**Hand-over after the customer visit: single-mast stacker crane**

The buyer is an integrator who fits out pallet stores. He needs a rail-bound, unmanned single-mast stacker crane for the aisles of a spare-parts warehouse. He will sell the same machine on into aisles of other lengths, so he sets the travel limits himself and buys wearing parts from the trade.

**Load and rack**
- 1,000 kg including the pallet. Flat-bottomed pallets, 800 mm along the aisle, 1,200 mm deep.
- Pallets rest on rack arms. Under each, a space 500 mm wide and 150 mm high is free.
- Aisle 1,500 mm between rack faces; stored pallets stand 50 mm proud of them. Both sides are served.
- Lowest pallet seat 850 mm above the floor, highest 9,700 mm.

**Building**
- Finished flat floor, no pit. Ceiling steel for the upper guide is at 11,390 mm.
- Crane without rails: 4,500 kg at most, and 5,800 mm over its ends.
- 400 V three-phase, 22 kW, along the aisle at floor level. Indoors, dry, dusty.

**Performance and safety**
- At least 110 m/min along the aisle, 34 m/min up and down, 34 m/min into the rack.
- If whatever holds up the load platform fails, the platform must not fall.
- Running laden into the aisle's end at full speed must not throw the crane off its track.
- A fitter must be able to reach the top of the mast.

**Delivery**
- Each machine is accepted on a short track in our test bay, which is 8.5 m long, then goes out on trailers with a 13 m bed.
- About 40 a year. Mid-priced: he compares offers, but a stopped aisle costs him more than the difference.

We are a steel fabrication shop. Forty a year pays for no dies, patterns or moulds, and our bar and tube come in 6 m lengths.

## Design

**1. What the aisle asks**

- A stored pallet's centre lies 750 − 50 + 600 = 1,300 mm from the aisle's middle. I design for 1,350, which leaves 50 before the fork's stops.
- Fully out, the payload turns the crane sideways with 9.81 kN × 1.35 m = 13.2 kNm. The fork's own moving stages add about 1.7, which makes 15 kNm.
- Carriage and fork are estimated at 680 kg. Laden, the hoist holds 1,680 kg, or 16.5 kN.
- The crane is estimated at 4,000 kg. Laden at 2.12 m/s it carries 5,000 × 2.12² / 2 = 11.2 kJ into the end buffer.

**2. Weight ahead of the mast, weight behind it**

The carriage reaches forward over the long end of the base, with the fork's centre 1,095 mm ahead of the mast's. Hoist and cabinet stand behind. Two wheels 4,710 mm apart carry it all. A hoist on the mast head would save the rear rope run, but puts a 223 kg gearmotor 11 m up, where it adds to the sway and every service visit is a climb.

**3. A mast that is stiff rather than strong**

The mast is a closed box of S355, 600 × 300 mm with 8 mm walls, with ribs every 1,100 mm and diagonals between them. The 15 kNm stresses it by only 11 MPa, even at its two hatches. At the worst height it tilts 0.001 rad, which lowers the pallet by 1.4 mm. Walls of 12 mm would add 590 kg and take the crane past 4,500 kg. The box is one length, so it has no joint.

**4. Bolting the mast where a wrench fits**

The base is two channels, 180 mm high, back to back with 150 mm between their webs. An outside foot flange would have only 40 mm of beam on each side, too little for an M24 head and its socket. Instead two 25 mm tongues under the foot drop between the webs. Sixteen M24 bolts enter from the sides; 2 mm shims fill the gaps.

**5. Staying upright on one rail**

- Four rollers bear on the floor rail's sides and four run in a channel under the ceiling. Over 11.3 m, 15 kNm asks only 1.3 kN of them. The upper rail carries no weight.
- In a full-speed buffer stop the crane tries to lift a wheel. Two hooks reach under the floor rail's overhanging head with 2 mm of play. They run on the side away from the conductor bar: above it they would clear it by only 9 mm, less the base's sag, and a hook that tore it open would bare 400 V. The plain claws on the bar's side clear it by 23 mm.
- The hydraulic buffers have 400 mm of stroke and take 16 kJ.

**6. Driving one wheel**

| | Needs | Has |
|---|---|---|
| Force, laden and speeding up | 2.0 kN | 2.4 kN rated |
| Grip on an oily rail | – | 2.7 kN; the inverter is limited to this |
| Chain pull at 2.7 kN | 6.2 kN | 60 kN breaking load |

A 5.5 kW motor, a 12:1 reducer and 18 to 15 teeth turn the 280 mm wheel at 145 rpm, or 127 m/min. A reducer on the wheel's axle would need no chain, but the axle would have to pass through its bearing cup. With a countershaft and chain, the cups stay closed and both wheel blocks are alike but for a sprocket. The price is a chain to tighten: two slide plates give 18 mm, enough for about 3 % wear.

**7. Lifting on two ropes**

Two 10 mm ropes break at 70 kN each: 140 / 17.8 = 7.9 times the load while speeding up, before losses at the sockets. One such rope gives 3.9. One 14 mm rope would be as strong, but needs 350 mm sheaves instead of 250 for the same bending. An equaliser shares the load, and a sensor stops the hoist if it tilts.

| | Needs | Has |
|---|---|---|
| Motor, 15 kW with 36:1 | 17.8 kN | 21.7 kN |
| Brake, 200 Nm × 36 / 0.15 m | 16.5 kN | 48 kN |
| Drum shaft, 70 mm journal less its keyway, at the peak 4.8 kNm | – | 76 MPa shear |

An 11 kW motor geared down to 34 m/min would give 17.9 kN, which leaves nothing in hand.

**8. Guiding and catching the carriage**

Bright-drawn C45 flats, 60 × 30 mm, are screwed to the mast's sides. Of eight main rollers, in sets 1,100 mm apart, four take the forward tilt and four run opposite them with 0.5 mm of play. Of four side rollers, two at a time take up to 11.5 kN each with the fork out. The cantilever beams are 120 × 200 × 8 mm tube: the outer one takes 22 kN at 480 mm, about 43 MPa. Two linked safety gears for 2,000 kg grip the same rails when a governor trips at 0.9 m/s, 1.4 times lifting speed.

**9. Reaching out further than the fork is long**

One moving stage would leave its 1,200 mm guide altogether at 1,300. Two stages move 675 mm each, and leaf chains make the top one travel twice as far as the middle. The middle stage's rack is 1,181 mm long, so a single central pinion would lose it at 591 mm. Two idlers, 105 mm either side of centre, keep one in mesh to the end.

The outermost cam followers carry (9.81 × 1.24 + 1.5) / 0.45 / 2 = 15 kN each, against 25 kN. The 1.1 kW drive can push with 4.8 kN at its peak. If the fork jammed, that would load a chain pulley's 6201 bearing beyond its static rating of about 3.1 kN, so the torque limiter is set to 150 Nm. On the pinion's 50 mm radius this gives 3 kN at the rack, where 2.3 is needed. That is only 3 % under the bearing's rating, so the limiter's scatter must be worked in before release. One 440 mm wide fork suits a flat pallet bottom. Pallets with feet must ride on a flat one.

**10. Power without trailing cables**

A four-pole conductor bar feeds the base and an eight-pole one on the mast feeds the carriage, with data over its bars. Motor, brake and encoder cables of hoist and travel each have a grommet of their own in the cabinet's floor. The cabinet's doors lift off, because the hoist's gearmotor stands only about 150 mm away.

**Making**

- Beams, bearers and tubes: sawn and drilled, then welded.
- Plates: laser-cut flat, with holes in the same cut; threads and bearing seats follow welding.
- Covers and cabinet: 2 and 3 mm sheet, bent or rolled; the hood has a 5 mm end plate.
- Wheels, axles, shafts, pins, bearing cups, sheaves, drum: turned. Gears: hobbed and hardened. The rack and the fork's middle rails: milled and hardened.
- Lift rails and ladder stile: split to suit 6 m stock. The upper stile takes all 6,000 mm, so its splice must move up to leave something to trim.
- Junction housing: printed in PA12, which needs no mould.
- Bought: gearmotors, bearings, rollers, ropes, chains, buffers, safety gear, switchgear.

**Assembly and service**

1. Build the wheel blocks, bolt them to the base, then fit travel drive and hoist.
2. Set the base on its rail; add hooks, buffers and cabinet.
3. Lower the mast in, shim it and bolt it from the sides.
4. Lower the finished carriage over the mast; fit head, governor and ladder, then the top rail.
5. Reeve the ropes, level the equaliser, set limits, proof-load.

To change a wheel, take off the hooks and jack the base by a few millimetres; the top rail leaves only 8. At the driven end, open the chain. Then undo the housing's eight M20 bolts and draw it off along the rail, held in a sling so that it cannot tip. Four more bolts release the wheel set.

**Check against the brief**

- 1,000 kg: ropes, hoist drive and cam followers have the reserves worked out above. The stresses in drum shaft and cantilevers still have to be set against their steels, with notches, welds and fatigue; then to be tested with the proof load.
- Rack space: met; the fork is 440 mm wide and 95 mm deep.
- Aisle: met; 1,200 mm wide, 100 mm from stored pallets on each side.
- Reach: met, 1,350 mm for 1,300.
- Levels: met; fork top from 745 to 9,945 mm.
- Floor: met; rails, buffers and conductor bar stand on it, without a pit.
- Ceiling: met; the top rail ends at 11,390 mm.
- Speeds: 127, 38 and 39 m/min by ratio. The test track allows 1,450 mm of free travel, so full travel speed must be tested on site.
- Mass: about 4,000 kg estimated; to be weighed.
- Length: met, 5,190 mm over the end stops.
- Supply: lifting and travelling together take 17.8 × 0.637 + 2.0 × 2.12 = 15.6 kW before losses; to be measured against 22 kW.
- Dust: wheel and sheave bearings are sealed and cabinet air is filtered; the fork's small bearings and the cabinet's temperature are to be tested.
- Platform catch and full-speed buffer stop: to be tested, the stop on site. Hooks, mast and foot bolts must first be worked out for its 31 kN.
- Test bay: met in length; the crane sweeps 7,440 of 8,500 mm. Its height isn't given, and must be checked against the 13 m that the carriage needs.
- Trailer: met; the mast is 11,117 mm long.
- Access to the top: missed; ladder and lifeline start above the hoist, with the first rung 1,710 mm up, so the fitter needs a mobile platform to get on. Steps up the hood's side would end 450 − 125 = 325 mm beside the rungs and 1,710 − 1,255 = 455 mm below the first, and the hood's 2 mm sheet can't carry him. Before release, a standing place above the hood has to be worked out, with supports of its own, and fixed steps with handholds that lead to it from the floor, within the 1,200 mm width and with the lifeline in reach before he leaves them. The rungs are also too narrow: 142 mm clear between mast and stile, where EN ISO 14122-4 asks for at least 300. They must be lengthened and the stile set further out, with its foot raised to clear the hood's arch.
- Aisle length: met; rails and conductor bar grow, and the buffers and limit magnets move to the aisle's ends.
- Spares from the trade: met for rollers, bearings, ropes and chains, which are catalogue items; missed for wheels, sheaves, fork gears and guide pads, which come from us. Their drawings go out with each crane, so that any machine shop can make them. Catalogue ones must take their place where the trade has them; which of them suit our bores, widths and loads has still to be worked out.
- Price: not costed.

Weak spots: the model has no steps up to the ladder's first rung, the rungs are too narrow, and it shows wheels, sheaves, fork gears and guide pads of our own make. The carriage goes on over the mast's top, which needs about 13 m of height and room for lifting gear above, so one stretch of ceiling steel must be fitted last. Whether his building allows both is still to be asked of the buyer. Mast sway along the aisle is still to be measured.

design.py (build123d, millimetres) builds the pieces and their assembly, and ends with product, the parts list, where each made piece names the folder of its shop programs. Its other words: bodies: what moves as one, the first standing still; joins: how the copies of a body hold; joints: a tree, each at 0 in the pose drawn; holds_by: the pair that keeps a setting, or hand, or load; stops: copies that meet at the end of a range; couples: gears, screws, belts and cables; followers: pushed along until they touch; springs: their two ends; cables: drawn only; order: each copy with the way it comes from, and how far; show: about six seconds of the product at work; stands: false if it is held, hung or bolted down; mounted: what a wall, door or bench holds; slack: loose by nature, but captive; carries: the load of its use; yearly: how many are made in a year; spec: the ratings, loads, sizes and flows of such a product; drives: what moves each axis; tools: tool points with their payload. Part 1 of 6:

FILE: design.py
"""Single-mast pallet stacker crane for 1000 kg, on a length of its aisle's rails.

X runs along the aisle toward the carriage, Y across it, Z up. The mast stands on the origin.
"""
import math
from functools import cache

from build123d import *


SIDES = (-1, 1)  # near, far
RUN = 0.05  # play of a chain's roller in its tooth gap
COUNTER_PLAY = 0.5  # of the main roller opposite each loaded one, as set on its eccentric stud
SIDE_PLAY = 0.5  # of a guide roller or pad, which bears only while the load leans on it
END_PLAY = 0.6  # of what stands between welded cheeks
CLEAR = {6: 6.6, 8: 9, 10: 11, 12: 13.5, 14: 15.5, 16: 17.5, 20: 22, 24: 25}  # ISO 273 clearance holes
SINK = 2.24  # ISO 10642 head over thread diameter
CLINCH_D = 8.7  # hole for M6 press-in nuts and standoffs
WASHER_T, THICK_WASHER_T = 1.6, 2.5  # ISO 7089: M6 and M8, M12 and M14
BUSHING_D = 25  # hole for a cable bushing

# Aisle
RAIL_W, RAIL_H, RAIL_L, RAIL_X = 180, 70, 3500, -3090
RAIL_HEAD_T, RAIL_LIP = 25, 25  # the head overhangs its foot on the near side, for the claws' hooks
RAIL_FOOT_H, RAIL_ANCHORS = RAIL_H - RAIL_HEAD_T, [(s * 50, 250 + 500 * k) for s in SIDES for k in range(7)]  # M16 studs, grouted in
TOP_RAIL_L, TOP_RAIL_X, TOP_RAIL_Z = 5500, -3230, 11320
TOP_RAIL_WALL = 10  # a channel, open below
BUS_Y, BUS_W, BUS_H, BUS_L = 130, 56, 22, 6800  # conductor bar behind the floor rail
FREE_TRAVEL = (-800, 650)  # from buffer to buffer on these rails; installed, the crane runs the whole aisle
DAMPER_STROKE, DAMPER_D, DAMPER_L, DAMPER_ROD, DAMPER_CAP = 400, 80, 580, 50, 30  # hydraulic floor buffers behind the rail
DAMPER_Y, DAMPER_Z = 330, 120
TRAVEL = [x + s * DAMPER_STROKE for s, x in zip(SIDES, FREE_TRAVEL)]

# Base
BASE_X0, BASE_X1, BASE_Z, BASE_H = -1585, 2555, 95, 180
BASE_TOP = BASE_Z + BASE_H
WEB_Y, FLANGE_W, BASE_WALL = 75, 115, 12
WEB_OUT = WEB_Y + BASE_WALL
BASE_RIB_X, BASE_RIB_H, BASE_RIB_T = (-1000, -280, 260, 900, 1500, 2100), 70, 20
END_W, END_H, END_T = 370, 300, 30
END_WINDOW, END_WINDOW_Z = (144, 200), 210  # for the chain, with room for 20 of sag
END_BOLTS = [(s * y, z) for s in SIDES for y, z in ((110, 140), (110, 230), (110, 335), (40, 335))]  # M20
CLAW_X, CLAW_Y, CLAW, CLAW_SCREWS = (-1500, 2470), 111, (160, 30, 50), (-60, 0, 60)
HOOK_T, HOOK_LIP, HOOK_REACH, HOOK_BOLTS = 21, 12, 54, [(s * 30, 17) for s in SIDES]  # M16
HOOK_GAP = 2  # under the rail's head
RAM_X, RAM_ROOT, RAM_TIP, RAM_T = 580, 400, 100, 25  # the arm that meets the floor buffers
COLLECTOR_X, COLLECTOR_PITCH = -900, 200
LIMIT_X, LIMIT_Y, MAGNET = -620, 170, (90, 22, 20)  # limit switch under the base, and its magnets on the floor
MAGNET_LEADS = (500, 50)  # ahead of each buffer: the check for 0.6 m/s, which the brake stops in 350, and the final limit
BUFFER_X, BUFFER_D, BUFFER_H, SEAT_Z, SEAT_T = 364, 125, 100, 150, 20  # lift buffer between the beams

# Wheel housings; X and Z from the wheel's centre
WHEEL_D, WHEEL_W = 280, 45
AXLE_Z = RAIL_H + WHEEL_D / 2
HOUSING_BACK, HOUSING_NOSE, HOUSING_W = -225, 170, 290
HOUSING_LOW = BASE_Z - AXLE_Z
CHEEK_T, ROOF_T, SADDLE_T = 12, 6, 15
CHEEK_IN = HOUSING_W / 2 - CHEEK_T
ROOF_R, ROOF_CENTRE = 370, (-100, -188)
ROOF_ANGLES = [math.degrees(math.acos((x - ROOF_CENTRE[0]) / ROOF_R)) for x in (HOUSING_NOSE, HOUSING_BACK)]
CHIN_X, NOSE_LOW, NOSE_STOP_Z = 0, -65, 25
FRONT_X = BASE_X1 + 2 * END_T - HOUSING_BACK
REAR_X = BASE_X0 - 2 * END_T + HOUSING_BACK
CUP_BOLTS = [(-40, 15), (40, -15)]  # M14
LUG_L, LUG_W, LUG_T, LUG_ROLLER_X = 130, 350, 20, -160
SWEEPER_T, SWEEPER_SCREWS = 10, [(s * 52, -40) for s in SIDES]
CUP_D, CUP_IN, COVER_T, CUP_PCD = 125, 77, 8, 108
WHEEL_BEARING, BEARING_Y = (50, 90, 23), 81  # 22210 E, packed with grease
BEARING_OUT = BEARING_Y + WHEEL_BEARING[2]
FLOAT, LOCATING_RING = 2.1, (82, 89.8, 2)  # the far bearing floats so far each way, for the welded cheeks; two rings locate the near one
CIRCLIP, CIRCLIP_GROOVE, AXLE_END = (47, 60, 2), 2.15, 111  # DIN 471 50 x 2
SEAL = (55, 72, 8)  # DIN 3760
WHEEL_SEAT, SHRINK = 60, 0.08
GUIDE_D, GUIDE_W, GUIDE_SEAT = 52, 24, 24  # NUKRE 52 on the floor rail's sides
GUIDE_Y = (RAIL_W + GUIDE_D) / 2 + SIDE_PLAY

# Travel drive
CHAIN_PITCH, CHAIN_ROLLER, CHAIN_Y = 25.4, 15.88, -48  # ISO 606 16B-1
CHAIN_INNER, CHAIN_W = 17, 36.1  # between its plates, and over its pins; the connecting link's clip faces the wheel
DRIVE_TEETH, AXLE_TEETH, CHAIN_SPAN = 18, 15, 399.8  # 48 links with 5 of sag
TAKE_UP = (-2, 18)  # bearing units and gearmotor shift together on two slide plates, for 3 % of chain wear
SLIDE_X, SLIDE_Z, SLIDE_T = (-95, 440), (-98, 50), 20  # from the countershaft
SLIDE_OUT = WEB_OUT + SLIDE_T
SLIDE_BOLT_X, SLIDE_BOLT_Z, SLIDE_SLOT = (-45, 110, 255, 400), -75, 14.5  # M12, reached under the gearmotor
DRAW_LUG, DRAW_GAP = (20, 30, 50), 22  # an M12 screw draws each slide toward its lug, and holds it against the chain
DRAW_X = SLIDE_X[1] + DRAW_GAP
COUNTER_X, COUNTER_D, COUNTER_END = REAR_X + CHAIN_SPAN, 40, 160
OVAL_PITCH = 144  # UCFL208
AXLE_HUB, DRIVE_HUB = (-14.5, -CHAIN_Y - WHEEL_W / 2), (-19, 86)  # from the chain's middle; the axle's is shrunk on, and holds 2 kNm
GEARBOX_Y, GEARBOX_W, GEARBOX_LIFT = -315, 220, 52
GEARBOX_X = (-78, 410, 505, 790, 940)  # from the countershaft: case, neck, motor, cowl, end
TORQUE_ARMS, TORQUE_REACH, TORQUE_TIP, TORQUE_TAIL = (180, 330), -GEARBOX_Y - GEARBOX_W / 2 - SLIDE_OUT, 25, 19
TORQUE_RELIEF = (16.4, 4)  # behind the thread
CASE_PLUGS, MOTOR_PLUGS = [(255, 0)], [(525, 8), (600, 0), (735, 0), (768, 0)]  # on the gearmotor's near face
TRAVEL_RATIO = 12
TRAVEL_LEADS, TRAVEL_LEAD_RISE = (750, 802, 910), 22  # from the countershaft: motor, brake and encoder cable
SET_SCREW, SPROCKET_SCREW_Z = (8, 10), 14

# Deck
DECK_Y, DECK_T = 150, 12
BEARER_W, BEARER_H = 80, 60
HOIST_BEARER_X, HOIST_BEARER_Y = (-745, -370), (-450, 340)
CABINET_BEARER_X, CABINET_BEARER_Y = (-1450, -1165), (-400, 400)
BED_BOLT_Y, CABINET_BOLT_Y = (-400, -230, 0, 295), (-350, 350)  # M12; the bed's last pair stands close to the reducer cheek

# Mast
MAST_X, MAST_Y = 600, 300
MAST_WALL, FOOT_T, HEAD_T = 8, 30, 20
MAST_Z0, MAST_Z1 = BASE_TOP + FOOT_T, 11292
CORE_X, CORE_Y = MAST_X - 2 * MAST_WALL, MAST_Y - 2 * MAST_WALL
FOOT_BOLTS = [s * x for s in SIDES for x in (50, 120, 190, 260)]  # M24, from the side through each beam's web
TONGUE, SHIM_T = (590, 100, 25), 2  # welded under the foot, and packed out to the webs
FOOT_BOLT_Z = BASE_TOP - TONGUE[1] / 2
FOOT_DOWEL = (0, 118)
FOOT_TOOLING = [(x, s * 105) for x in (-260, -180, -100, 100, 180, 260) for s in SIDES]  # holes that hold the foot while it is faced
RIB_T, RIB_Z, BAY, RIBS = 6, 1430, 1100, 9
BRACE, BRACE_RUN = 40, 500
BRACE_ANGLE = math.degrees(math.atan2(BRACE_RUN, BAY - RIB_T))
BRACE_L = math.hypot(BRACE_RUN, BAY - RIB_T)
TRACK_W, TRACK_T, TRACK_L = 60, 30, 5490  # lift rails of bright-drawn flat, EN 10278 h11, with bare tracks, flush with the mast's front
TRACK_DOWELS, TRACK_DOWEL_DEPTH = (-17, 17), 20.5  # in line across their butt joint
TRACK_X, TRACK_OUT = (MAST_X - TRACK_W) / 2, MAST_Y / 2 + TRACK_T  # the rails are packed with foil to this gauge
TRACK_SCREW_X, TRACK_HOLES = 255, [TRACK_L / 2 + 300 * (k - 8.5) for k in range(18)]  # M10
BACKING = (30, 8, 5400)  # strips inside the walls, tapped with them
TRACK_SCREW_Z = [MAST_Z0 + k * TRACK_L + z for k in (0, 1) for z in TRACK_HOLES]
RISER_X, RISER_Z, RISER_L, RISER_W, RISER_H = 60, 1400, 9550, 126, 28  # conductor rail on the far side
RISER_SCREWS = [275 + 1500 * k for k in range(7)]
GOVERNOR_Z, TENSIONER_Z, GOVERNOR_Y, GOVERNOR_D = 11120, 480, 245, 200
GOVERNOR_BOLTS = [(x, z) for x in (-30, 30) for z in (-135, 135)]
CLIP_X, CLIP_REACH, CLIP_Z = -80, 14, [700 + 1275 * k for k in range(9)]  # for the governor switch's cable
LASER_X, LASER_Z = 175, 322  # leaves the lift buffer 85 of stroke
HATCH, HATCH_AT = (100, 260), (192, 3050)  # a rear main roller is drawn into it, lowered, and taken out under its arm

# Head
ROPE_D, ROPE_X, ROPE_Y = 10, 330, 12
SHEAVE_D, SHEAVE_RIM, SHEAVE_W, SHEAVE_Z = 250, 272, 50, 11140
SHEAVE_X, SHEAVE_GROOVE = ROPE_X - SHEAVE_D / 2, 0.55 * ROPE_D
SHEAVE_FLARE = 45  # between a groove's flanks
RETAINER_T, RETAINER_GAP, RETAINER_ANGLES = 5, 3, (0, 105)  # rope guard over each sheave's wrap
RETAINER_R = SHEAVE_RIM / 2 + RETAINER_GAP + RETAINER_T
SHEAVE_BEARING = (50, 80, 40)  # SL04 5010 PP
HEAD_GAP, HEAD_CHEEK_T = 54, 15
SLOT_W, SLOT_H = 58, 290  # where the sheaves pass the walls
LEDGE_W = 80
HEAD_SCREWS = [(x, 105) for x in (-240, -80, 80, 240)]  # M12, each side
TOP_ROLLER_D, TOP_ROLLER_X = 70, 220
CATCH, CATCH_X = (30, 150, 55), 275  # stand in the top rail, should a roller fail
TOP_ROLLER_Y = RAIL_W / 2 - TOP_RAIL_WALL - TOP_ROLLER_D / 2 - 2 * SIDE_PLAY
KEEPER_T, KEEPER_SEAT, KEEPER_SCREWS = 6, 20, [(s * 24, 42) for s in SIDES]

# Ladder
STILE_X, STILE_Y, STILE_D, STILE_WALL = -466, -125, 48.3, 3.2
STILE_Z = (1285, 5280, 11280)  # foot, splice, top
RUNG_D, RUNG_L, RUNG_Z = 18, 198, [1710 + 280 * k for k in range(34)]
BRACKET_Z = (1490, 3600, 5280, 6960, 8590, 10500, 11250)
BRACKET_T, BRACKET_R, BRACKET_UP, BRACKET_DOWN, BRACKET_LEG = 8, 12, 40, 70, 75
BRACKET_BOLTS = [(-75, 15), (-75, -45)]  # M10: Y, and Z from the collar
COLLAR_D, COLLAR_H = 63.5, 76
LIFELINE_X, EYE_D, EYE_OUT, EYE_THREAD = -350, 63, 55, 32  # M16 eyes on the climber's side; the line runs 46 clear of the rungs

# Hoist
HOIST_X0, HOIST_X1, HOIST_Y, HOIST_Z0, HOIST_Z1 = -880, -330, -450, 640, 1255
HOOD_KNEE, HOOD_SHOULDER = (-797, 810), 1200
ARCH_R, ARCH_TOP, ARCH_X = 330, 1300, (-750, -485)
HOOD_T, HOOD_R, HOOD_PLATE_T, ROPE_SLOT_X = 2, 3, 5, -435
BED_T, BED_X0, HOIST_CHEEK_T = 15, -785, 20
DRUM_X, DRUM_Z, DRUM_D = -610, 980, 300  # at the rope's centre
DRUM_OD, DRUM_ID, DRUM_LEAD, DRUM_TURNS, DRUM_Y = 298, 250, 11.5, 33, -87
DRUM_L = DRUM_LEAD * DRUM_TURNS
GROOVE_R, GROOVE_ROOT = 0.53 * ROPE_D, DRUM_D - ROPE_D  # round groove, DIN 15061
DISC_D, DISC_T = 360, 15
HUB_D, HUB_L, DRUM_SHAFT_D, DRUM_JOURNAL, DRUM_GAP = 130, 70, 80, 70, 10
HUB_STOCK, HUB_EDGE = 1.5, 2.5  # left in the bore until it is welded; chamfer as turned
HUB_Y = (DRUM_Y - DISC_T, DRUM_Y + DRUM_L + DISC_T)
HOIST_CHEEK_Y = (HUB_Y[0] - DRUM_GAP - HOIST_CHEEK_T, HUB_Y[1] + DRUM_GAP + HOIST_CHEEK_T)  # outer faces
SHAFT_ENDS = (85, 155)  # journals in the bearing and the reducer
SWITCH_SCREWS = [(DRUM_X + s * 75, HOIST_CHEEK_Y[0] - SHAFT_ENDS[0]) for s in SIDES]
SQUARE_BOLTS = [(x, z) for x in (-76, 76) for z in (-76, 76)]  # UCF214
REDUCER_PCD, REDUCER_ANGLES, REDUCER_W = 310, (51, 201, 271, 341), 160
MOTOR_OFFSET, MOTOR_W, MOTOR_L, MOTOR_H = (-240, 330), 190, 630, 400
HOIST_LEADS = (505, 555)  # along the motor: brake and encoder cable
HOIST_STAGES, HOIST_CENTRES = (4, 3, 3), (140, 280)  # 36:1
# Rods that carry the hood
STAYS = [(-835, 1170), (-745, 1170), (-415, 1215), (-365, 1205), (-360, 1125), (-365, 720), (-790, 770), (-825, 880), (-825, 1005)]
HOOD_VENT, HOOD_VENT_AT = (200, 8), (-290, 1100)
STAY_D, STAY_L = 25, HOIST_CHEEK_Y[0] - HOIST_Y - HOOD_PLATE_T
HOOD_SCREW_Z = (720, 1140)
CLAMP_TURNS, CLAMP_ANGLES, WRAPS = (15, 31), (22, 68), 5  # turns of each rope at this height: 3 at the bottom, 13 at the top
BEACON_AT = (-382, -215)

# Cabinet
CAB_X0, CAB_X1, CAB_W, CAB_Z, CAB_H = -1500, -1100, 930, 785, 2000
CAB_T, CAB_R, CAB_FLOOR_T = 2, 3, 3
DOOR_W, DOOR_H, DOOR_D, DOOR_GAP = 396, 1880, 18, 8
CAB_FRONT, CAB_MID = CAB_X1 - DOOR_D, CAB_Z + CAB_H / 2
OPENING, LINTEL, GASKET_W = 730, 100, 10
EARTH_SEAT, EARTH_REACH = 3, 22  # M6 earth studs and their ring lugs
DOOR_SCREWS = [(380, -920), (380, 0), (380, 920), (40, -920), (40, 920)]  # from the cabinet's middle
DOOR_PINS, DOOR_PIN, DOOR_EYE = [(110, 920), (300, 920)], (8, 6), 13.5  # a door hangs on two shoulder screws, with its holes in line
DOOR_DROP = (DOOR_EYE - DOOR_PIN[0]) / 2
DOOR_GRIP = (110, 36, 16)  # flush pull
BONDING_AT = (-1190, 835)  # M6 point on the near side, for a tester's earth lead
PANEL_W, PANEL_H, PANEL_T = 720, 1760, 3
PANEL_X = CAB_X0 + DOOR_D + PANEL_T
PANEL_SCREWS = [(s * 340, z) for s in SIDES for z in (-850, 0, 850)]
DIN_L, DIN_Z, DIN_SCREW = 640, (2000, 1650, 1150), 305
ENTRY_AT, ENTRY, ENTRY_WAYS, ENTRY_PITCH, ENTRY_ROW = (-1310, 0), (90, 260), 8, 30, 20  # cable entry in the floor
ENTRY_CABLES = {-1: (14, 8, 8, 12, 8, 6, 6, 18), 1: (8, 6, 6, 16, 8, 8, 8, 5)}  # what each grommet of the two rows grips
ENTRY_SCREWS = [(x, y) for x in (-58, 58) for y in (-120, 120)]
HANDLE_Y, HANDLE_Z, HANDLE_L, HANDLE_OUT = -440, 870, 120, 60
BOARD, BOARD_HOLES, BOARD_LIFT = (80, 110, 1.6), [(x, y) for x in (-34, 34) for y in (-49, 49)], 10
BOARD_PLUGS = [(0, 42)] + [(s * 27, 18 - 16 * k) for s in SIDES for k in range(4)]  # trunk, then the sensors
CAB_BOARD_AT = (-200, 1400)
# Bought units with a screw above and below: width, height, depth
CASES = {
    "Hoist inverter": (200, 420, 240), "Travel inverter": (140, 355, 210), "Fork inverter": (75, 200, 180), "Line filter": (90, 330, 150),
    "Main isolator": (120, 180, 100), "Stop button": (72, 72, 60), "Braking resistor": (180, 490, 120),
    "Travel laser": (90, 130, 150), "Data link": (90, 130, 120), "Travel limit switch": (40, 90, 60), "Lift laser": (70, 80, 180),
    "Filter fan": (250, 250, 25), "Outlet filter": (250, 250, 25), "Travel resistor": (120, 400, 100), "Safety hub": (60, 120, 30),
}
ON_PANEL = {"Hoist inverter": (-210, 2380), "Travel inverter": (0, 2380), "Fork inverter": (140, 2380), "Line filter": (260, 2380)}
ON_BACK = {"Main isolator": (250, 1500), "Stop button": (-150, 1500), "Braking resistor": (150, 2110), "Travel resistor": (-90, 2100),
           "Travel laser": (0, 1000), "Data link": (200, 1000)}
ON_SIDE, AIR_D = {"Filter fan": (-1300, 1000), "Outlet filter": (-1300, 2580)}, 220
# Bought units on top-hat rail: width, height, depth, rail, places along it
MODULES = {
    "Circuit breaker": (54, 90, 75, 0, (260, 200, 140)), "Safety contactor": (55, 100, 110, 0, (60, 0)),
    "Brake contactor": (45, 60, 75, 0, (-70, -120, -170)), "Power supply": (65, 125, 130, 0, (-250,)),
    "Controller": (200, 130, 110, 1, (-180,)), "Safety controller": (90, 100, 115, 1, (20,)), "Network switch": (45, 110, 90, 1, (140,)),
    "Drive breaker": (54, 90, 75, 1, (200, 260)), "Terminal strip": (560, 60, 50, 2, (0,)),
}

# Carriage
LIFT = (-2000, 7200)
FRAME_X0, FRAME_X1, FRAME_Y, FRAME_TOP, CAP_T, CAP_W = 275, 615, 525, 3800, 8, 160
UPRIGHT_W, UPRIGHT_WALL = 80, 4
FRAME_IN = FRAME_Y - UPRIGHT_W
ARM_Z, ARM_H, ARM_W, ARM_WALL, ARM_X1, PLUG_T = 2445, 200, 120, 8, 1715, 4  # cantilever beams
DECK_Z = ARM_Z + ARM_H
ARM_Y = FRAME_Y - ARM_W / 2
# Cross tubes: X and Z of the centre, width, height, wall, length
CROSS_TUBES = {
    "Top crossbar": (565, 3667, 100, 250, 5, 2 * FRAME_IN), "Rear crossbar": (365, 3732, 40, 120, 4, 2 * FRAME_IN),
    "Lower crossbar": (545, 2815, 140, 220, 5, 2 * FRAME_IN), "End tie": (1665, 2685, 100, 80, 4, 2 * (FRAME_Y - PLUG_T)),
}
FISH_T, BOSS_D, BOSS_L = 10, 56, 25
FISH_PAD, FISH_PAD_AT = (60, 100), ((475, 2665), (570, 2610))  # doublers on each fish plate
CAP_LUG, CAP_LUG_AT = (30, 70, 12), (440, 470)
GUSSET, GUSSET_T, GUSSET_Y = (45, 120), 25, 484  # at the root of each cantilever
TIE_TAB, TIE_TAB_T, TIE_TAB_Y = (80, 130), 10, 240  # lashing eyes under the end tie
BOSS_AT = ((410, 3725), (387, 2700))  # M20 lashing points for transport, closed by bolts
RACK_SENSOR_AT, HEIGHT_SENSOR_Z, VENT_AT = (389, 3095), 3704, (390, 2846)
BEAM_BUSHING_X, BEAM_BUSHING_Z = (416, 740, 1176), 2557
GUARD_X, GUARD_D, GUARD_W, GUARD_Z, GUARD_H, GUARD_T = 1895, 35, 960, 2810, 940, 2
POST, POST_Y, POST_Z, GUARD_BOLT_Z, GUARD_STAY_T = 30, 300, 2680, 2860, 10
POST_X, POST_L = GUARD_X - GUARD_T - POST / 2, 1060
SET_Z = (2500, 3600)  # lower and upper roller set
MAIN_D, MAIN_W, MAIN_SEAT, MAIN_WASHER_T = 90, 35, 35, 6  # NUKRE 90; the washer covers the end of its eccentric collar
MAIN_X = (TRACK_W + MAIN_D) / 2
SET_X = ((-MAIN_X - COUNTER_PLAY, MAIN_X), (-MAIN_X, MAIN_X + COUNTER_PLAY))  # the load leans on the lower front and the upper rear rollers
YOKE_Y, YOKE_T, YOKE_HALF, YOKE_BACK = 190, 25, 58, -135  # roller arms
SIDE_D, SIDE_W, SIDE_SEAT = 72, 29, 28  # NUKRE 72: 11.5 kN each with the laden fork out
BLOCK_X, BLOCK_T, BLOCK_RISE, BLOCK_RIM = 295, 25, 40, 32  # the plates that carry them
SIDE_ROLLER_Y = TRACK_OUT + SIDE_D / 2 + 2 * SIDE_PLAY
SIDE_ROLLER_Z = (SET_Z[0] - YOKE_HALF - BLOCK_RISE, SET_Z[1] + YOKE_HALF + BLOCK_RISE)
TRIP_AT, TRIP_BAR, TRIP_LEVER_T, TRIP_SPLIT = (60, 180), 16, 6, 127  # from the lower set
TRIP_ANGLE, CAM_GAP, CAM_SPAN, CAM_HUB = 15, 3, (8, 33), (30, 90)  # the lever turns the safety gears' cams against the rails
CAM_R, CAM_THROW = TRIP_AT[0] - TRACK_W / 2 - CAM_GAP, CAM_GAP / math.sin(math.radians(TRIP_ANGLE))
# The return spring holds the lever down with 42 N at the governor rope, and 75 N when tripped
SPRING_WIRE, SPRING_D, SPRING_COILS, SPRING_FREE, SPRING_L = 2.5, 20, 22, 88, 120
SPRING_ARM, SPRING_POST_D, SPRING_POST_THREAD = 90, 8, 8
SPRING_SEAT = (GOVERNOR_Y - TRIP_LEVER_T / 2 - YOKE_Y - YOKE_T) / 2  # midway between roller arm and lever
SPRING_HOOK = (SPRING_POST_D + SPRING_WIRE) / 2
SPRING_POST = (TRIP_AT[0] - SPRING_ARM, TRIP_AT[1] - SPRING_L + 2 * SPRING_HOOK)
GEAR_BOLTS = [(x, z) for x in (-55, 60) for z in (120, 240)]  # safety gear, from the lower set
REFLECTOR_SCREWS = [(-110, 82), (-80, 82)]  # from the lower set
PICKUP_SCREWS = [(-120, -35), (-120, 35)]  # from the upper set
HANGER_X, HANGER_T, HANGER_WEB_Y, HANGER_WEB_T = 360, 20, 34, 10
STRIKER, STRIKER_Z = (100, 130, 20), SEAT_Z + SEAT_T + BUFFER_H - LIFT[0]
TOP_STOP, TOP_STOP_BOLTS = (60, 36, 130), [(x, z) for x in (-14, 14) for z in (25, 65, 105)]  # M8
TOP_STOP_Z = SET_Z[1] + LIFT[1] + MAIN_D / 2
LOAD_PIN_Z, LOAD_PIN_D, LOAD_PIN_BOSS, ROCKER_T = 2985, 30, 55, 15
ROCKER_ARM, ROCKER_RIM, ROCKER_SWING = 65, 28, 20  # rope pins in line with the pivot: it evens out 44 of rope
ROCKER_TAIL, ROCKER_DOWEL = 140, 25  # the dowel in its slot holds it if one rope breaks
ROCKER_SEAT = ROCKER_DOWEL - 0.04
TILT_R, TILT_EYE, TILT_ANGLE = 60, 34, 30  # the tilt sensor loses the metal between two eyes at 14 degrees
TILT_SENSOR = (18, 40, 10)  # thread, length toward the equaliser, and behind the hanger
CLEVIS_D, CLEVIS_L, CLEVIS_EYE, JAW_W, JAW_GAP, JAW_DEPTH = 16, 42, 17, 35, 16, 40
PIN_CLIP, PIN_CLIP_GROOVE = (15.2, 21, 1), 1.1  # DIN 471 16 x 1
TURNBUCKLE_L, TURNBUCKLE_BODY, TURNBUCKLE_NUT = 260, 160, 8  # each turnbuckle sets its rope by 60 either way
SOCKET_L, SOCKET_GRIP, SOCKET_SHANK = 160, 75, (-50, 40)  # from the turnbuckle's end
HUB_AT = 120  # safety input hub on the lower crossbar
BOX_Z, BOX_W, BOX_H, BOX_WALL = 3190, 120, 260, 4  # junction housing
BOX_ROWS = [(60, BOX_W, BOX_H, 0), (125, 90, 150, 22), (175, 64, 84, 45)]  # depth, width, height, rise
BOX_EARS = [(s * 73, z) for s in SIDES for z in (-90, 90)]
BOX_PORTS, BOX_PORT_X = [(-32, -1), (0, -1), (32, -1), (0, 1)], 36

# Fork: X from its centre line, Z from the top of the cantilever beams
FORK_X, FORK_L, FORK_W, FORK_H = 1095, 1200, 440, 100
STROKE = 675  # of each moving stage
TOP_T, TOP_BAR_W, TOP_BAR_H, TOP_BAR_X = 8, 35, 80, 183
FORK_ROLLER_D, FORK_ROLLER_W, FORK_ROLLER_Z = 40, 20, 39
FORK_ROLLER_Y, PAD_Y = (-560, -110, 110, 560), (-500, -170, 170, 500)
PAD_D, PAD_L, PAD_RECESS, PAD_SEAT = 36, 22 - SIDE_PLAY, 18, 10
FIXED_X, FIXED_T, FIXED_H, FORK_FOOT_T = 96, 25, 64, 12
BELLY = ((250, -70), (400, 0))  # deepens both cheeks between the cantilevers: 42 MPa at full reach
FORK_FOOT_BOLTS = [(x, y) for x in (-70, 70) for y in (-28, 28)]
I_X, I_W, I_H, I_GROOVE, I_DEPTH = 152, 58, 66, FORK_ROLLER_D + 0.4, 20  # middle rails
QUENCH_R, SEAT_R = 0.5, 0.8  # inside corners of hardened pieces, and of their bearing seats
I_RAMP = (15, 2)  # leads the rollers into the grooves
MIDDLE_Z, MIDDLE_T = FORK_ROLLER_Z + I_H / 2, 8
MIDDLE_SCREW_Y = [160 * (k - 3.5) for k in range(8)]
TOP_SCREW_Y = [212 * (k - 2.5) for k in range(6)]
MODULE, PINION_TEETH, IDLER_TEETH, GEAR_W, GEAR_X, BACKLASH = 4, 25, 36, 30, -90, 0.2
RACK_TEETH, RACK_BACK, RACK_SCREW_PITCHES = 94, 26, (-43.5, -26.5, -8.5, 8.5, 26.5, 43.5)
TOOTH_PITCH = math.pi * MODULE
TRAIN_ANGLE = 30.3  # at which both idlers are in step with the rack
TRAIN_CENTRES = MODULE * (PINION_TEETH + IDLER_TEETH) / 2
IDLER_Y = TRAIN_CENTRES * math.cos(math.radians(TRAIN_ANGLE))
IDLER_Z = MIDDLE_Z - RACK_BACK - MODULE * IDLER_TEETH / 2
PINION_Z = IDLER_Z - TRAIN_CENTRES * math.sin(math.radians(TRAIN_ANGLE))
PINION_BORE, PINION_W, FORK_RATIO, FORK_PILOT = 35, 60, 23, 60
FORK_MOTOR_SCREWS = [(y, z) for y in (-45, 45) for z in (-45, 45)]
FORK_MOTOR_X, FORK_MOTOR_Y = -85, (75, 285, 330, 385)  # its axis; motor, brake, fan, end
FORK_CASE_L, FORK_LEADS = 160, (220, 318)  # the gearbox along its output; motor and brake cable
LANE_X, PULLEY_Y, PULLEY_Z, PULLEY_W = 36, 560, 58, 14
LEAF, PULLEY_TREAD, PULLEY_RIM = 8.2, 48, 60  # LL0622 leaf chain: height of its plates, and a tread of five pitches
LEAF_PIN, LEAF_PIN_SEAT = 3.28, 3.25  # its anchor pin, and the reamed hole that this is pressed into
PULLEY_D = PULLEY_TREAD + LEAF
PULLEY_GROOVE = LEAF + 1.5
DOG, DOG_PITCH = (20, 56, 26), 36
LUG, LUG_Y, ANCHOR_Y = (20, 30, 46), 470, 450  # chain anchors on the feet
GRIP, GRIP_Y = (40, 50, 10), 572  # chain anchors under the top plate
GRIP_SCREWS = [(s * 11, 0) for s in SIDES]
# Each moving stage has a screw head that its centre sensor sees only while it is home
CENTRE_SENSOR, SENSOR_GAP, SENSOR_BRACKET = (12, 45, 20), 2, (30, 6)  # thread, length below and above the bracket; flat bar
FLAGS = [(FIXED_X - SENSOR_BRACKET[0] / 2, 0, MIDDLE_Z), (-TOP_BAR_X - TOP_BAR_W / 2, -200, FORK_H - TOP_T - TOP_BAR_H)]


# ---------------------------------------------------------------- features that several pieces share

CUT = Mode.SUBTRACT
ON_BASE = (Align.CENTER, Align.CENTER, Align.MIN)
ON_EDGE = (Align.CENTER, Align.MIN)
X, Y, Z = Vector(1, 0, 0), Vector(0, 1, 0), Vector(0, 0, 1)


def polar(r, angle, centre=(0, 0)):
    return centre[0] + r * math.cos(math.radians(angle)), centre[1] + r * math.sin(math.radians(angle))


def circle_of(pcd, count, start=0):
    return [polar(pcd / 2, start + 360 * k / count) for k in range(count)]


def block(x0, x1, y0, y1, z0, z1, mode=Mode.ADD):
    with Locations((x0, y0, z0)):
        Box(x1 - x0, y1 - y0, z1 - z0, align=Align.MIN, mode=mode)


def boss(d, start, end, way=Z, at=(0, 0, 0), mode=Mode.ADD):
    """A cylinder on the line through `at`, from start to end along `way`."""
    with Locations(Plane(Vector(at) + way * start, z_dir=way)):
        Cylinder(d / 2, end - start, align=ON_BASE, mode=mode)


def drill(d, depth, way, mouths):
    with Locations(*[Plane(mouth, z_dir=way) for mouth in mouths]):
        Cylinder(d / 2, depth, align=ON_BASE, mode=CUT)


def countersink(size, depth, way, mouths):
    """Clearance holes with seats for ISO 10642 screws."""
    drill(CLEAR[size], depth, way, mouths)
    with Locations(*[Plane(mouth, z_dir=way) for mouth in mouths]):
        Cone(SINK * size / 2, size / 2, (SINK - 1) * size / 2, align=ON_BASE, mode=CUT)


def pierce(d, spots):
    """Round holes in a sketch."""
    with Locations(*spots):
        Circle(d / 2, mode=CUT)


def window(w, h, r, *spots):
    with Locations(*spots):
        RectangleRounded(w, h, r, mode=CUT)


def outline(*corners, r=0):
    """A polygon in a sketch, with its corners rounded."""
    if sum(a[0] * b[1] - a[1] * b[0] for a, b in zip(corners, corners[1:] + corners[:1])) < 0:
        corners = corners[::-1]
    with BuildSketch(mode=Mode.PRIVATE) as shape:
        Polygon(*corners, align=None)
        if r:
            fillet(shape.vertices(), r)
    add(shape.sketch)


def both_sides(*half):
    """The corners of an outline that is symmetric about its Y axis."""
    return [*half, *[(-x, y) for x, y in reversed(half)]]


def stepped(start, outside, inside=(), edge=0.5):
    """Half section of a turned piece. Steps are (diameter, Z where it ends); outer corners are chamfered."""
    def stairs(steps):
        starts = [start, *[z for _, z in steps]]
        return [Vector(d / 2, z) for (d, z1), z0 in zip(steps, starts) for z in (z0, z1)]

    corners, points = stairs(outside) + stairs(inside or [(0, outside[-1][1])])[::-1], []
    for a, b, c in zip(corners[-1:] + corners, corners, corners[1:] + corners[:1]):
        size = min(edge, (b - a).length / 2.5, (c - b).length / 2.5)
        if size and b.X and (b - a).cross(c - b).Z > 0:
            points += [b + (a - b).normalized() * size, b + (c - b).normalized() * size]
        else:
            points.append(b)
    with BuildSketch(Plane.XZ) as half:
        Polygon(*points, align=None)
    return half.sketch


def turned(start, outside, inside=(), edge=0.5):
    with BuildPart() as piece:
        revolve(stepped(start, outside, inside, edge), Axis.Z)
    return piece.part


def ring(bore, d, length, edge=0.5):
    return turned(0, [(d, length)], [(bore, length)], edge)


def hollow_section(w, h, wall):
    """EN 10219 rectangular tube."""
    with BuildSketch() as tube:
        RectangleRounded(w, h, 2 * wall)
        RectangleRounded(w - 2 * wall, h - 2 * wall, wall, mode=CUT)
    return tube.sketch


def channel(w, h, wall):
    with BuildSketch() as section:
        Rectangle(w, h, align=ON_EDGE)
        with Locations((0, wall)):
            Rectangle(w - 2 * wall, h, align=ON_EDGE, mode=CUT)
    return section.sketch


def bent(corners, t, r, plane=Plane.XY):
    """Section of a bent sheet, from the corners of its middle line."""
    with BuildLine(mode=Mode.PRIVATE) as middle:
        FilletPolyline(*corners, radius=r + t / 2)
    with BuildSketch(plane) as section:
        trace(middle.edges(), line_width=t)
    return section.sketch


def rolled(centre, r, t, start, end):
    """Section of a rolled sheet of outer radius r, between two angles."""
    with BuildSketch() as section:
        with BuildLine():
            outer = CenterArc(centre, r, start, end - start)
            inner = CenterArc(centre, r - t, start, end - start)
            Line(outer @ 0, inner @ 0)
            Line(outer @ 1, inner @ 1)
        make_face()
    return section.sketch


def fold_up(middle, outward, length, height, t, r):
    """A flange on the edge of a sheet that lies on Z = 0. `middle` is the middle of the line where the bend begins."""
    plane = Plane(middle, x_dir=outward, z_dir=outward.cross(Z))
    extrude(bent([(-t, t / 2), (r + t / 2, t / 2), (r + t / 2, height)], t, r, plane), length / 2, both=True)


# DIN 6885 keys by shaft diameter: width, height, depth in the shaft, depth in the hub
KEYS = {35: (10, 8, 5, 3.3), 40: (12, 8, 5, 3.3), 70: (20, 12, 7.5, 4.9), 80: (22, 14, 9, 5.4)}
# Key seats: shaft diameter, length, places along the shaft. At peak torque the keys of travel and fork bear 86 and 62 MPa
KEY_SEATS = {
    "Sprocket key": (COUNTER_D, 100, (CHAIN_Y + sum(DRIVE_HUB) / 2,)), "Gearbox key": (COUNTER_D, 100, (GEARBOX_Y,)),
    "Hub key": (DRUM_SHAFT_D, 70, (HUB_Y[0] + HUB_L / 2, HUB_Y[1] - HUB_L / 2)),
    "Reducer key": (DRUM_JOURNAL, 125, (HOIST_CHEEK_Y[1] + REDUCER_W / 2,)), "Pinion key": (PINION_BORE, 56, (PINION_W / 2,)),
}


def key_seats(name):
    """Round-ended seats on the +X side of a shaft along Z."""
    d, length, places = KEY_SEATS[name]
    width, height, depth, _ = KEYS[d]
    with BuildSketch(Plane.YZ.offset(d / 2 - depth), mode=Mode.PRIVATE) as seats:
        with Locations(*[(0, z) for z in places]):
            SlotOverall(length, width, rotation=90)
    extrude(seats.sketch, height, mode=CUT)


def keyway(d, z0, z1):
    width, _, _, depth = KEYS[d]
    block(0, d / 2 + depth, -width / 2, width / 2, z0, z1, CUT)


def gear_teeth(teeth):
    """Involute outline, 20 degrees, with a tooth on +X."""
    pitch_r, pressure = MODULE * teeth / 2, math.radians(20)
    base_r, root_r, tip_r = pitch_r * math.cos(pressure), pitch_r - 1.25 * MODULE, pitch_r + MODULE

    def half_tooth(r):
        roll = math.acos(min(base_r / r, 1))
        return math.degrees((TOOTH_PITCH / 2 - BACKLASH) / (2 * pitch_r) + math.tan(pressure) - pressure - math.tan(roll) + roll)

    start = max(base_r, root_r + 0.42 * MODULE)
    radii = [start + (tip_r - start) * k / 5 for k in range(6)]
    root_fillet = [(r, half_tooth(start) + math.degrees(out * MODULE / r)) for r, out in ((root_r, 0.36), (root_r + 0.135 * MODULE, 0.115), (start, 0))]
    step, toe = 360 / teeth, root_fillet[0][1]
    with BuildLine() as tooth:
        for s in SIDES:
            ThreePointArc(*[polar(r, s * a) for r, a in root_fillet])
            Spline(*[polar(r, s * half_tooth(r)) for r in radii])
        ThreePointArc(*[polar(tip_r, s * half_tooth(tip_r)) for s in (-1, 0, 1)])
        ThreePointArc(*[polar(root_r, a) for a in (toe, step / 2, step - toe)])
    with BuildSketch() as wheel:
        make_face([edge.rotate(Axis.Z, k * step) for k in range(teeth) for edge in tooth.edges()])
    return wheel.sketch


# ---------------------------------------------------------------- aisle rails

@cache
def make_floor_rail():
    with BuildPart() as rail:
        Box(RAIL_W, RAIL_HEAD_T, RAIL_L, align=ON_BASE)
    return rail.part


@cache
def make_rail_foot():
    with BuildPart() as foot:
        Box(RAIL_W - RAIL_LIP, RAIL_FOOT_H, RAIL_L, align=ON_BASE)
        drill(16, 30, Y, [(y, -RAIL_FOOT_H / 2, z) for y, z in RAIL_ANCHORS])
    return foot.part


@cache
def make_top_rail():
    with BuildPart() as rail:
        extrude(channel(RAIL_W, RAIL_H, TOP_RAIL_WALL), TOP_RAIL_L)
    return rail.part


# ---------------------------------------------------------------- base

def base_beam(s):
    """Z runs along the aisle and the flanges point to +Y."""
    up, level = X * -s, BASE_Z + BASE_H / 2

    def on_flange(x, y, z):
        return up * (z - level) + (0, y - WEB_Y, x)

    def on_web(x, z):
        return up * (z - level) + (0, 0, x)

    with BuildPart() as beam:
        extrude(Pos(0, 0, BASE_X0) * channel(BASE_H, FLANGE_W, BASE_WALL), BASE_X1 - BASE_X0)
        drill(CLEAR[24], BASE_WALL, Y, [on_web(x, FOOT_BOLT_Z) for x in FOOT_BOLTS])
        drill(16.3, BASE_WALL, -up, [on_flange(*FOOT_DOWEL, BASE_TOP)])
        drill(12, BASE_WALL, up, [on_flange(x + dx, CLAW_Y, BASE_Z) for x in CLAW_X for dx in CLAW_SCREWS])
        drill(65, BASE_WALL, Y, [on_web(COUNTER_X + sum(TAKE_UP) / 2, AXLE_Z)])
        drill(12, BASE_WALL, Y, [on_web(COUNTER_X + x, AXLE_Z + SLIDE_BOLT_Z) for x in SLIDE_BOLT_X])
        if s > 0:
            drill(8, BASE_WALL, up, [on_flange(COLLECTOR_X + k * COLLECTOR_PITCH / 2, BUS_Y, BASE_Z) for k in SIDES])
            drill(6, BASE_WALL, up, [on_flange(x, y, BASE_Z) for y, x in ears("Travel limit switch", LIMIT_Y, LIMIT_X)])
    return beam.part


def ears(name, across=0, up=0):
    """Where the two screws of a bought case go."""
    return [(across, up + s * (CASES[name][1] / 2 + 10)) for s in SIDES]


@cache
def make_near_base_beam():
    return base_beam(-1)


@cache
def make_far_base_beam():
    return base_beam(1)


@cache
def make_base_rib():
    with BuildPart() as rib:
        Box(BASE_RIB_T, BASE_RIB_H, 2 * WEB_Y, align=ON_BASE)
    return rib.part


@cache
def make_buffer_seat():
    with BuildPart() as seat:
        with BuildSketch():
            Rectangle(BUFFER_D + 5, 2 * WEB_Y)
            pierce(12, [(0, 0)])
        extrude(amount=SEAT_T)
    return seat.part


def end_flange(hole):
    with BuildPart() as plate:
        with BuildSketch():
            RectangleRounded(END_W, END_H, 12, align=ON_EDGE)
            window(*END_WINDOW, 10, (0, END_WINDOW_Z - BASE_Z))
            pierce(hole, [(y, z - BASE_Z) for y, z in END_BOLTS])
        extrude(amount=END_T)
    return plate.part


@cache
def make_base_end_plate():
    return end_flange(CLEAR[20])


@cache
def make_deck_plate():
    low, high = HOIST_Z0 - BEARER_H, CAB_Z - BEARER_H
    with BuildPart() as plate:
        with BuildSketch():
            outline((-1380, BASE_TOP), (-600, BASE_TOP), (HOIST_X1, low - 40), (HOIST_X1, low), (-930, low), (-1090, high),
                    (CAB_X0, high), (CAB_X0, high - 50), r=10)
            window(150, 200, 50, (-1250, 500))
            window(260, 110, 50, (-830, 420))  # cable ways
            window(100, 70, 20, (-700, BASE_TOP))
        extrude(amount=DECK_T)
    return plate.part


def bearer(span, bolts):
    with BuildPart() as bar:
        block(-BEARER_W / 2, BEARER_W / 2, -BEARER_H / 2, BEARER_H / 2, *span)
        drill(12, 22, Y, [(0, -BEARER_H / 2, z) for z in bolts])
    return bar.part


@cache
def make_hoist_bearer():
    return bearer(HOIST_BEARER_Y, BED_BOLT_Y)


@cache
def make_cabinet_bearer():
    return bearer(CABINET_BEARER_Y, CABINET_BOLT_Y)


@cache
def make_rail_claw():
    """Straddles the rail, should a side roller fail; the near ones carry the hooks, away from the conductor bar."""
    with BuildPart() as claw:
        Box(*CLAW, align=ON_BASE)
        mouths = [(x, 0, 0) for x in CLAW_SCREWS]
        drill(CLEAR[12], CLAW[2], Z, mouths)
        drill(20, 13, Z, mouths)
        drill(16, CLAW[1], -Y, [(x, CLAW[1] / 2, z) for x, z in HOOK_BOLTS])
    return claw.part


@cache
def make_claw_hook():
    """Reaches under the rail's head. It holds the crane down with 18 kN in a buffer stop from full speed."""
    with BuildPart() as hook:
        with BuildSketch(Plane.YZ):
            top = CLAW[2] - 2
            outline((0, top), (0, 0), (-HOOK_REACH, 0), (-HOOK_REACH, -HOOK_LIP), (HOOK_T, -HOOK_LIP), (HOOK_T, top))
        extrude(amount=CLAW[0] / 2, both=True)
        drill(CLEAR[16], HOOK_T, Y, [(x, 0, z + HOOK_GAP) for x, z in HOOK_BOLTS])
    return hook.part


@cache
def make_buffer_ram():
    """Lies in the far beam, welded to its web and lower flange."""
    with BuildPart() as ram:
        with BuildSketch():
            outline(*both_sides((RAM_ROOT / 2, WEB_OUT), (RAM_ROOT / 2, WEB_Y + FLANGE_W), (RAM_TIP / 2, DAMPER_Y - 55), (RAM_TIP / 2, DAMPER_Y + 40)), r=8)
        extrude(amount=RAM_T)
    return ram.part


# ---------------------------------------------------------------- wheel housings and travel drive

@cache
def make_housing_flange():
    return end_flange(20)


@cache
def make_housing_cheek():
    with BuildPart() as cheek:
        with BuildSketch():
            with BuildLine():
                roof = CenterArc(ROOF_CENTRE, ROOF_R, ROOF_ANGLES[0], ROOF_ANGLES[1] - ROOF_ANGLES[0])
                Polyline(roof @ 1, (HOUSING_BACK, HOUSING_LOW), (CHIN_X, HOUSING_LOW), (HOUSING_NOSE, NOSE_LOW), roof @ 0)
            make_face()
            pierce(CLEAR[14], CUP_BOLTS)
            window(64, 64, 8, (LUG_ROLLER_X, HOUSING_LOW))  # reaches the guide roller's nut
        extrude(amount=CHEEK_T)
    return cheek.part


@cache
def make_housing_roof():
    with BuildPart() as roof:
        extrude(rolled(ROOF_CENTRE, ROOF_R, ROOF_T, *ROOF_ANGLES), CHEEK_IN, both=True)
    return roof.part


@cache
def make_housing_nose():
    top = polar(ROOF_R - ROOF_T, ROOF_ANGLES[0], ROOF_CENTRE)[1]
    with BuildPart() as nose:
        with BuildSketch():
            outline(*both_sides((CHEEK_IN, NOSE_LOW), (CHEEK_IN, top)))
            pierce(12, [(0, NOSE_STOP_Z)])
            pierce(8, SWEEPER_SCREWS)
        extrude(amount=CHEEK_T)
    return nose.part


@cache
def make_saddle():
    """Takes the wheel load from a bearing cup."""
    with BuildPart() as saddle:
        with BuildSketch():
            outline(*both_sides((85, 0), (85, 70), (50, 105)))
            pierce(CUP_D + END_PLAY, [(0, -END_PLAY / 2)])
        extrude(amount=SADDLE_T)
    return saddle.part


@cache
def make_roller_plate():
    with BuildPart() as plate:
        with BuildSketch():
            with Locations((HOUSING_BACK + LUG_L / 2, 0)):
                RectangleRounded(LUG_L, LUG_W, 10)
            window(WHEEL_D + 12, WHEEL_W + 16, 6, (0, 0))
            pierce(GUIDE_SEAT, [(LUG_ROLLER_X, s * GUIDE_Y) for s in SIDES])
        extrude(amount=LUG_T)
    return plate.part


@cache
def make_rail_sweeper():
    with BuildPart() as blade:
        with BuildSketch():
            outline(*both_sides((70, 1 - WHEEL_D / 2), (70, -20)), r=5)
            pierce(CLEAR[8], SWEEPER_SCREWS)
        extrude(amount=SWEEPER_T)
    return blade.part


@cache
def make_wheel():
    return turned(-WHEEL_W / 2, [(WHEEL_D, WHEEL_W / 2)], [(WHEEL_SEAT, WHEEL_W / 2)], edge=2)


@cache
def make_axle():
    journal, seat = WHEEL_BEARING[0] + 0.02, WHEEL_SEAT + SHRINK
    with BuildPart() as axle:
        revolve(stepped(-AXLE_END, [(journal, -BEARING_Y), (SEAL[0], CHAIN_Y + AXLE_HUB[0]), (seat, WHEEL_W / 2),
                                    (70, 45), (SEAL[0], BEARING_Y), (journal, AXLE_END)], edge=1), Axis.Z)
        with BuildSketch(Plane.XZ):
            with Locations(*[(CIRCLIP[0] / 2, s * (BEARING_OUT + CIRCLIP_GROOVE / 2)) for s in SIDES]):
                Rectangle(5, CIRCLIP_GROOVE, align=(Align.MIN, Align.CENTER))
        revolve(axis=Axis.Z, mode=CUT)
    return axle.part

@cache
def make_bearing_cup():
    with BuildPart() as cup:
        bore = [(WHEEL_BEARING[1], BEARING_OUT + FLOAT), (80, BEARING_OUT + 4), (66, AXLE_END + 3), (0, CHEEK_IN)]
        revolve(stepped(CUP_IN, [(CUP_D, CHEEK_IN)], bore, edge=0.8), Axis.Z)
        mouths = [(x, y, CHEEK_IN) for x, y in circle_of(CUP_PCD, 4, 45)]
        drill(CLEAR[6], CHEEK_IN - CUP_IN, -Z, mouths)
        drill(11, 7, -Z, mouths)
        drill(14, 18.5, -Z, [(s * math.hypot(*CUP_BOLTS[0]), 0, CHEEK_IN) for s in SIDES])
    return cup.part


@cache
def make_seal_cover():
    spigot = BEARING_Y - FLOAT
    with BuildPart() as cover:
        revolve(stepped(CUP_IN - COVER_T, [(CUP_D, CUP_IN), (WHEEL_BEARING[1] - 0.1, spigot)], [(SEAL[1], spigot)], edge=0.3), Axis.Z)
        drill(6, COVER_T, -Z, [(x, y, CUP_IN) for x, y in circle_of(CUP_PCD, 4, 45)])
    return cover.part


@cache
def make_countershaft():
    """From ground shafting, h6."""
    start = GEARBOX_Y - GEARBOX_W / 2
    with BuildPart() as shaft:
        revolve(stepped(start, [(COUNTER_D, COUNTER_END)], edge=1), Axis.Z)
        key_seats("Sprocket key")
        key_seats("Gearbox key")
        drill(12, 30, Z, [(0, 0, start)])
    return shaft.part


@cache
def make_torque_pin():
    with BuildPart() as pin:
        revolve(stepped(-TORQUE_TAIL, [(20, 0), (50, TORQUE_REACH), (30, TORQUE_REACH + TORQUE_TIP)], edge=1), Axis.Z)
        with BuildSketch(Plane.XZ):
            with Locations((TORQUE_RELIEF[0] / 2, 0)):
                Rectangle(5, TORQUE_RELIEF[1], align=(Align.MIN, Align.MAX))
        revolve(axis=Axis.Z, mode=CUT)
        with Locations(*[(s * 28, 0, TORQUE_REACH) for s in SIDES]):
            Box(10, 50, 40, mode=CUT)  # spanner flats, 46 across
    return pin.part


@cache
def make_slide_plate():
    """Carries a bearing unit of the countershaft; the near one also carries the torque pins."""
    (x0, x1), (z0, z1) = SLIDE_X, SLIDE_Z
    with BuildPart() as plate:
        with BuildSketch():
            outline((x0, z0), (x1, z0), (x1, z1), (x0, z1), r=8)
            Circle(25, mode=CUT)
            pierce(14, [(s * OVAL_PITCH / 2, 0) for s in SIDES])
            pierce(20, [(x, 0) for x in TORQUE_ARMS])
            with Locations(*[(x - sum(TAKE_UP) / 2, SLIDE_BOLT_Z) for x in SLIDE_BOLT_X]):
                SlotCenterToCenter(TAKE_UP[1] - TAKE_UP[0], SLIDE_SLOT, mode=CUT)
        extrude(amount=SLIDE_T)
        drill(12, 38, -X, [(x1, SLIDE_BOLT_Z, SLIDE_T / 2)])
    return plate.part


@cache
def make_draw_lug():
    """Welded on a beam's web; the draw screw lies along X."""
    t, w, h = DRAW_LUG
    with BuildPart() as lug:
        block(0, t, -SLIDE_T / 2, w - SLIDE_T / 2, -h / 2, h / 2)
        drill(CLEAR[12], t, X, [(0, 0, 0)])
    return lug.part


# ---------------------------------------------------------------- mast and head

def mast_side(far):
    with BuildPart() as wall:
        with BuildSketch():
            outline(*both_sides((MAST_X / 2, MAST_Z0), (MAST_X / 2, MAST_Z1)))
            pierce(10, [(TRACK_SCREW_X, z) for z in TRACK_SCREW_Z])
            window(*HATCH, 45, HATCH_AT)
            if far:
                pierce(6, [(RISER_X, RISER_Z + z) for z in RISER_SCREWS] + [(CLIP_X, z) for z in CLIP_Z])
                pierce(6, [(x, z) for z, x in ears("Lift laser", LASER_Z, LASER_X)])
                pierce(8, [(x, level + z) for level in (TENSIONER_Z, GOVERNOR_Z) for x, z in GOVERNOR_BOLTS])
                pierce(8, [(TRACK_X - MAIN_X + x, TOP_STOP_Z + z) for x, z in TOP_STOP_BOLTS])
        extrude(amount=MAST_WALL)
    return wall.part


@cache
def make_mast_near_wall():
    return mast_side(False)


@cache
def make_mast_far_wall():
    return mast_side(True)


def mast_end(rear):
    with BuildPart() as wall:
        with BuildSketch():
            outline(*both_sides((CORE_Y / 2, MAST_Z0), (CORE_Y / 2, MAST_Z1)))
            window(SLOT_W, 2 * SLOT_H, 10, (0, MAST_Z1))
            if rear:
                pierce(RUNG_D + 2, [(STILE_Y, z) for z in RUNG_Z])
                pierce(10, [(y, level + z) for level in BRACKET_Z for y, z in BRACKET_BOLTS])
        extrude(amount=MAST_WALL)
    return wall.part


@cache
def make_mast_front_wall():
    return mast_end(False)


@cache
def make_mast_rear_wall():
    return mast_end(True)


@cache
def make_mast_rib():
    with BuildPart() as rib:
        with BuildSketch() as plate:
            Rectangle(CORE_X, CORE_Y)
            chamfer(plate.vertices(), 20)
            window(400, 170, 60, (0, 0))
            window(2 * BACKING[0] + 12, 2 * BACKING[1] + 4, 2, *[(TRACK_SCREW_X + BACKING[0] / 2, s * CORE_Y / 2) for s in SIDES])
        extrude(amount=RIB_T)
    return rib.part


@cache
def make_mast_brace():
    with BuildPart() as brace:
        extrude(hollow_section(BRACE, BRACE, 3), BRACE_L, both=True)
        slant = Z.rotate(Axis.Y, -BRACE_ANGLE)
        for s in SIDES:
            split(bisect_by=Plane((0, 0, s * BRACE_L / 2), z_dir=slant * -s))
        drill(6.5, 3, Y, [(0, -BRACE / 2, 0)])  # vent
    return brace.part


@cache
def make_mast_foot():
    with BuildPart() as foot:
        with BuildSketch():
            Rectangle(MAST_X, MAST_Y)
            window(400, 60, 25, (0, 0))
            pierce(15.98, [(FOOT_DOWEL[0], s * FOOT_DOWEL[1]) for s in SIDES])
            pierce(CLEAR[6], FOOT_TOOLING)
        extrude(amount=FOOT_T)
    return foot.part


def foot_strip(t, hole):
    with BuildPart() as plate:
        with BuildSketch():
            RectangleRounded(*TONGUE[:2], 5)
            pierce(hole, [(x, 0) for x in FOOT_BOLTS])
        extrude(amount=t)
    return plate.part


@cache
def make_foot_tongue():
    return foot_strip(TONGUE[2], 24)


@cache
def make_foot_shim():
    return foot_strip(SHIM_T, CLEAR[24])


@cache
def make_mast_ledge():
    with BuildPart() as ledge:
        with BuildSketch():
            with Locations((0, (CORE_Y - LEDGE_W) / 2)):
                Rectangle(CORE_X, LEDGE_W)
            pierce(12, HEAD_SCREWS)
        extrude(amount=HEAD_T)
    return ledge.part


@cache
def make_lift_rail():
    with BuildPart() as rail:
        Box(TRACK_W, TRACK_T, TRACK_L, align=ON_BASE)
        countersink(10, TRACK_T, -Y, [(TRACK_SCREW_X - TRACK_X, TRACK_T / 2, z) for z in TRACK_HOLES])
        for z, way in ((0, Z), (TRACK_L, -Z)):
            drill(10, TRACK_DOWEL_DEPTH, way, [(x, 0, z) for x in TRACK_DOWELS])
    return rail.part
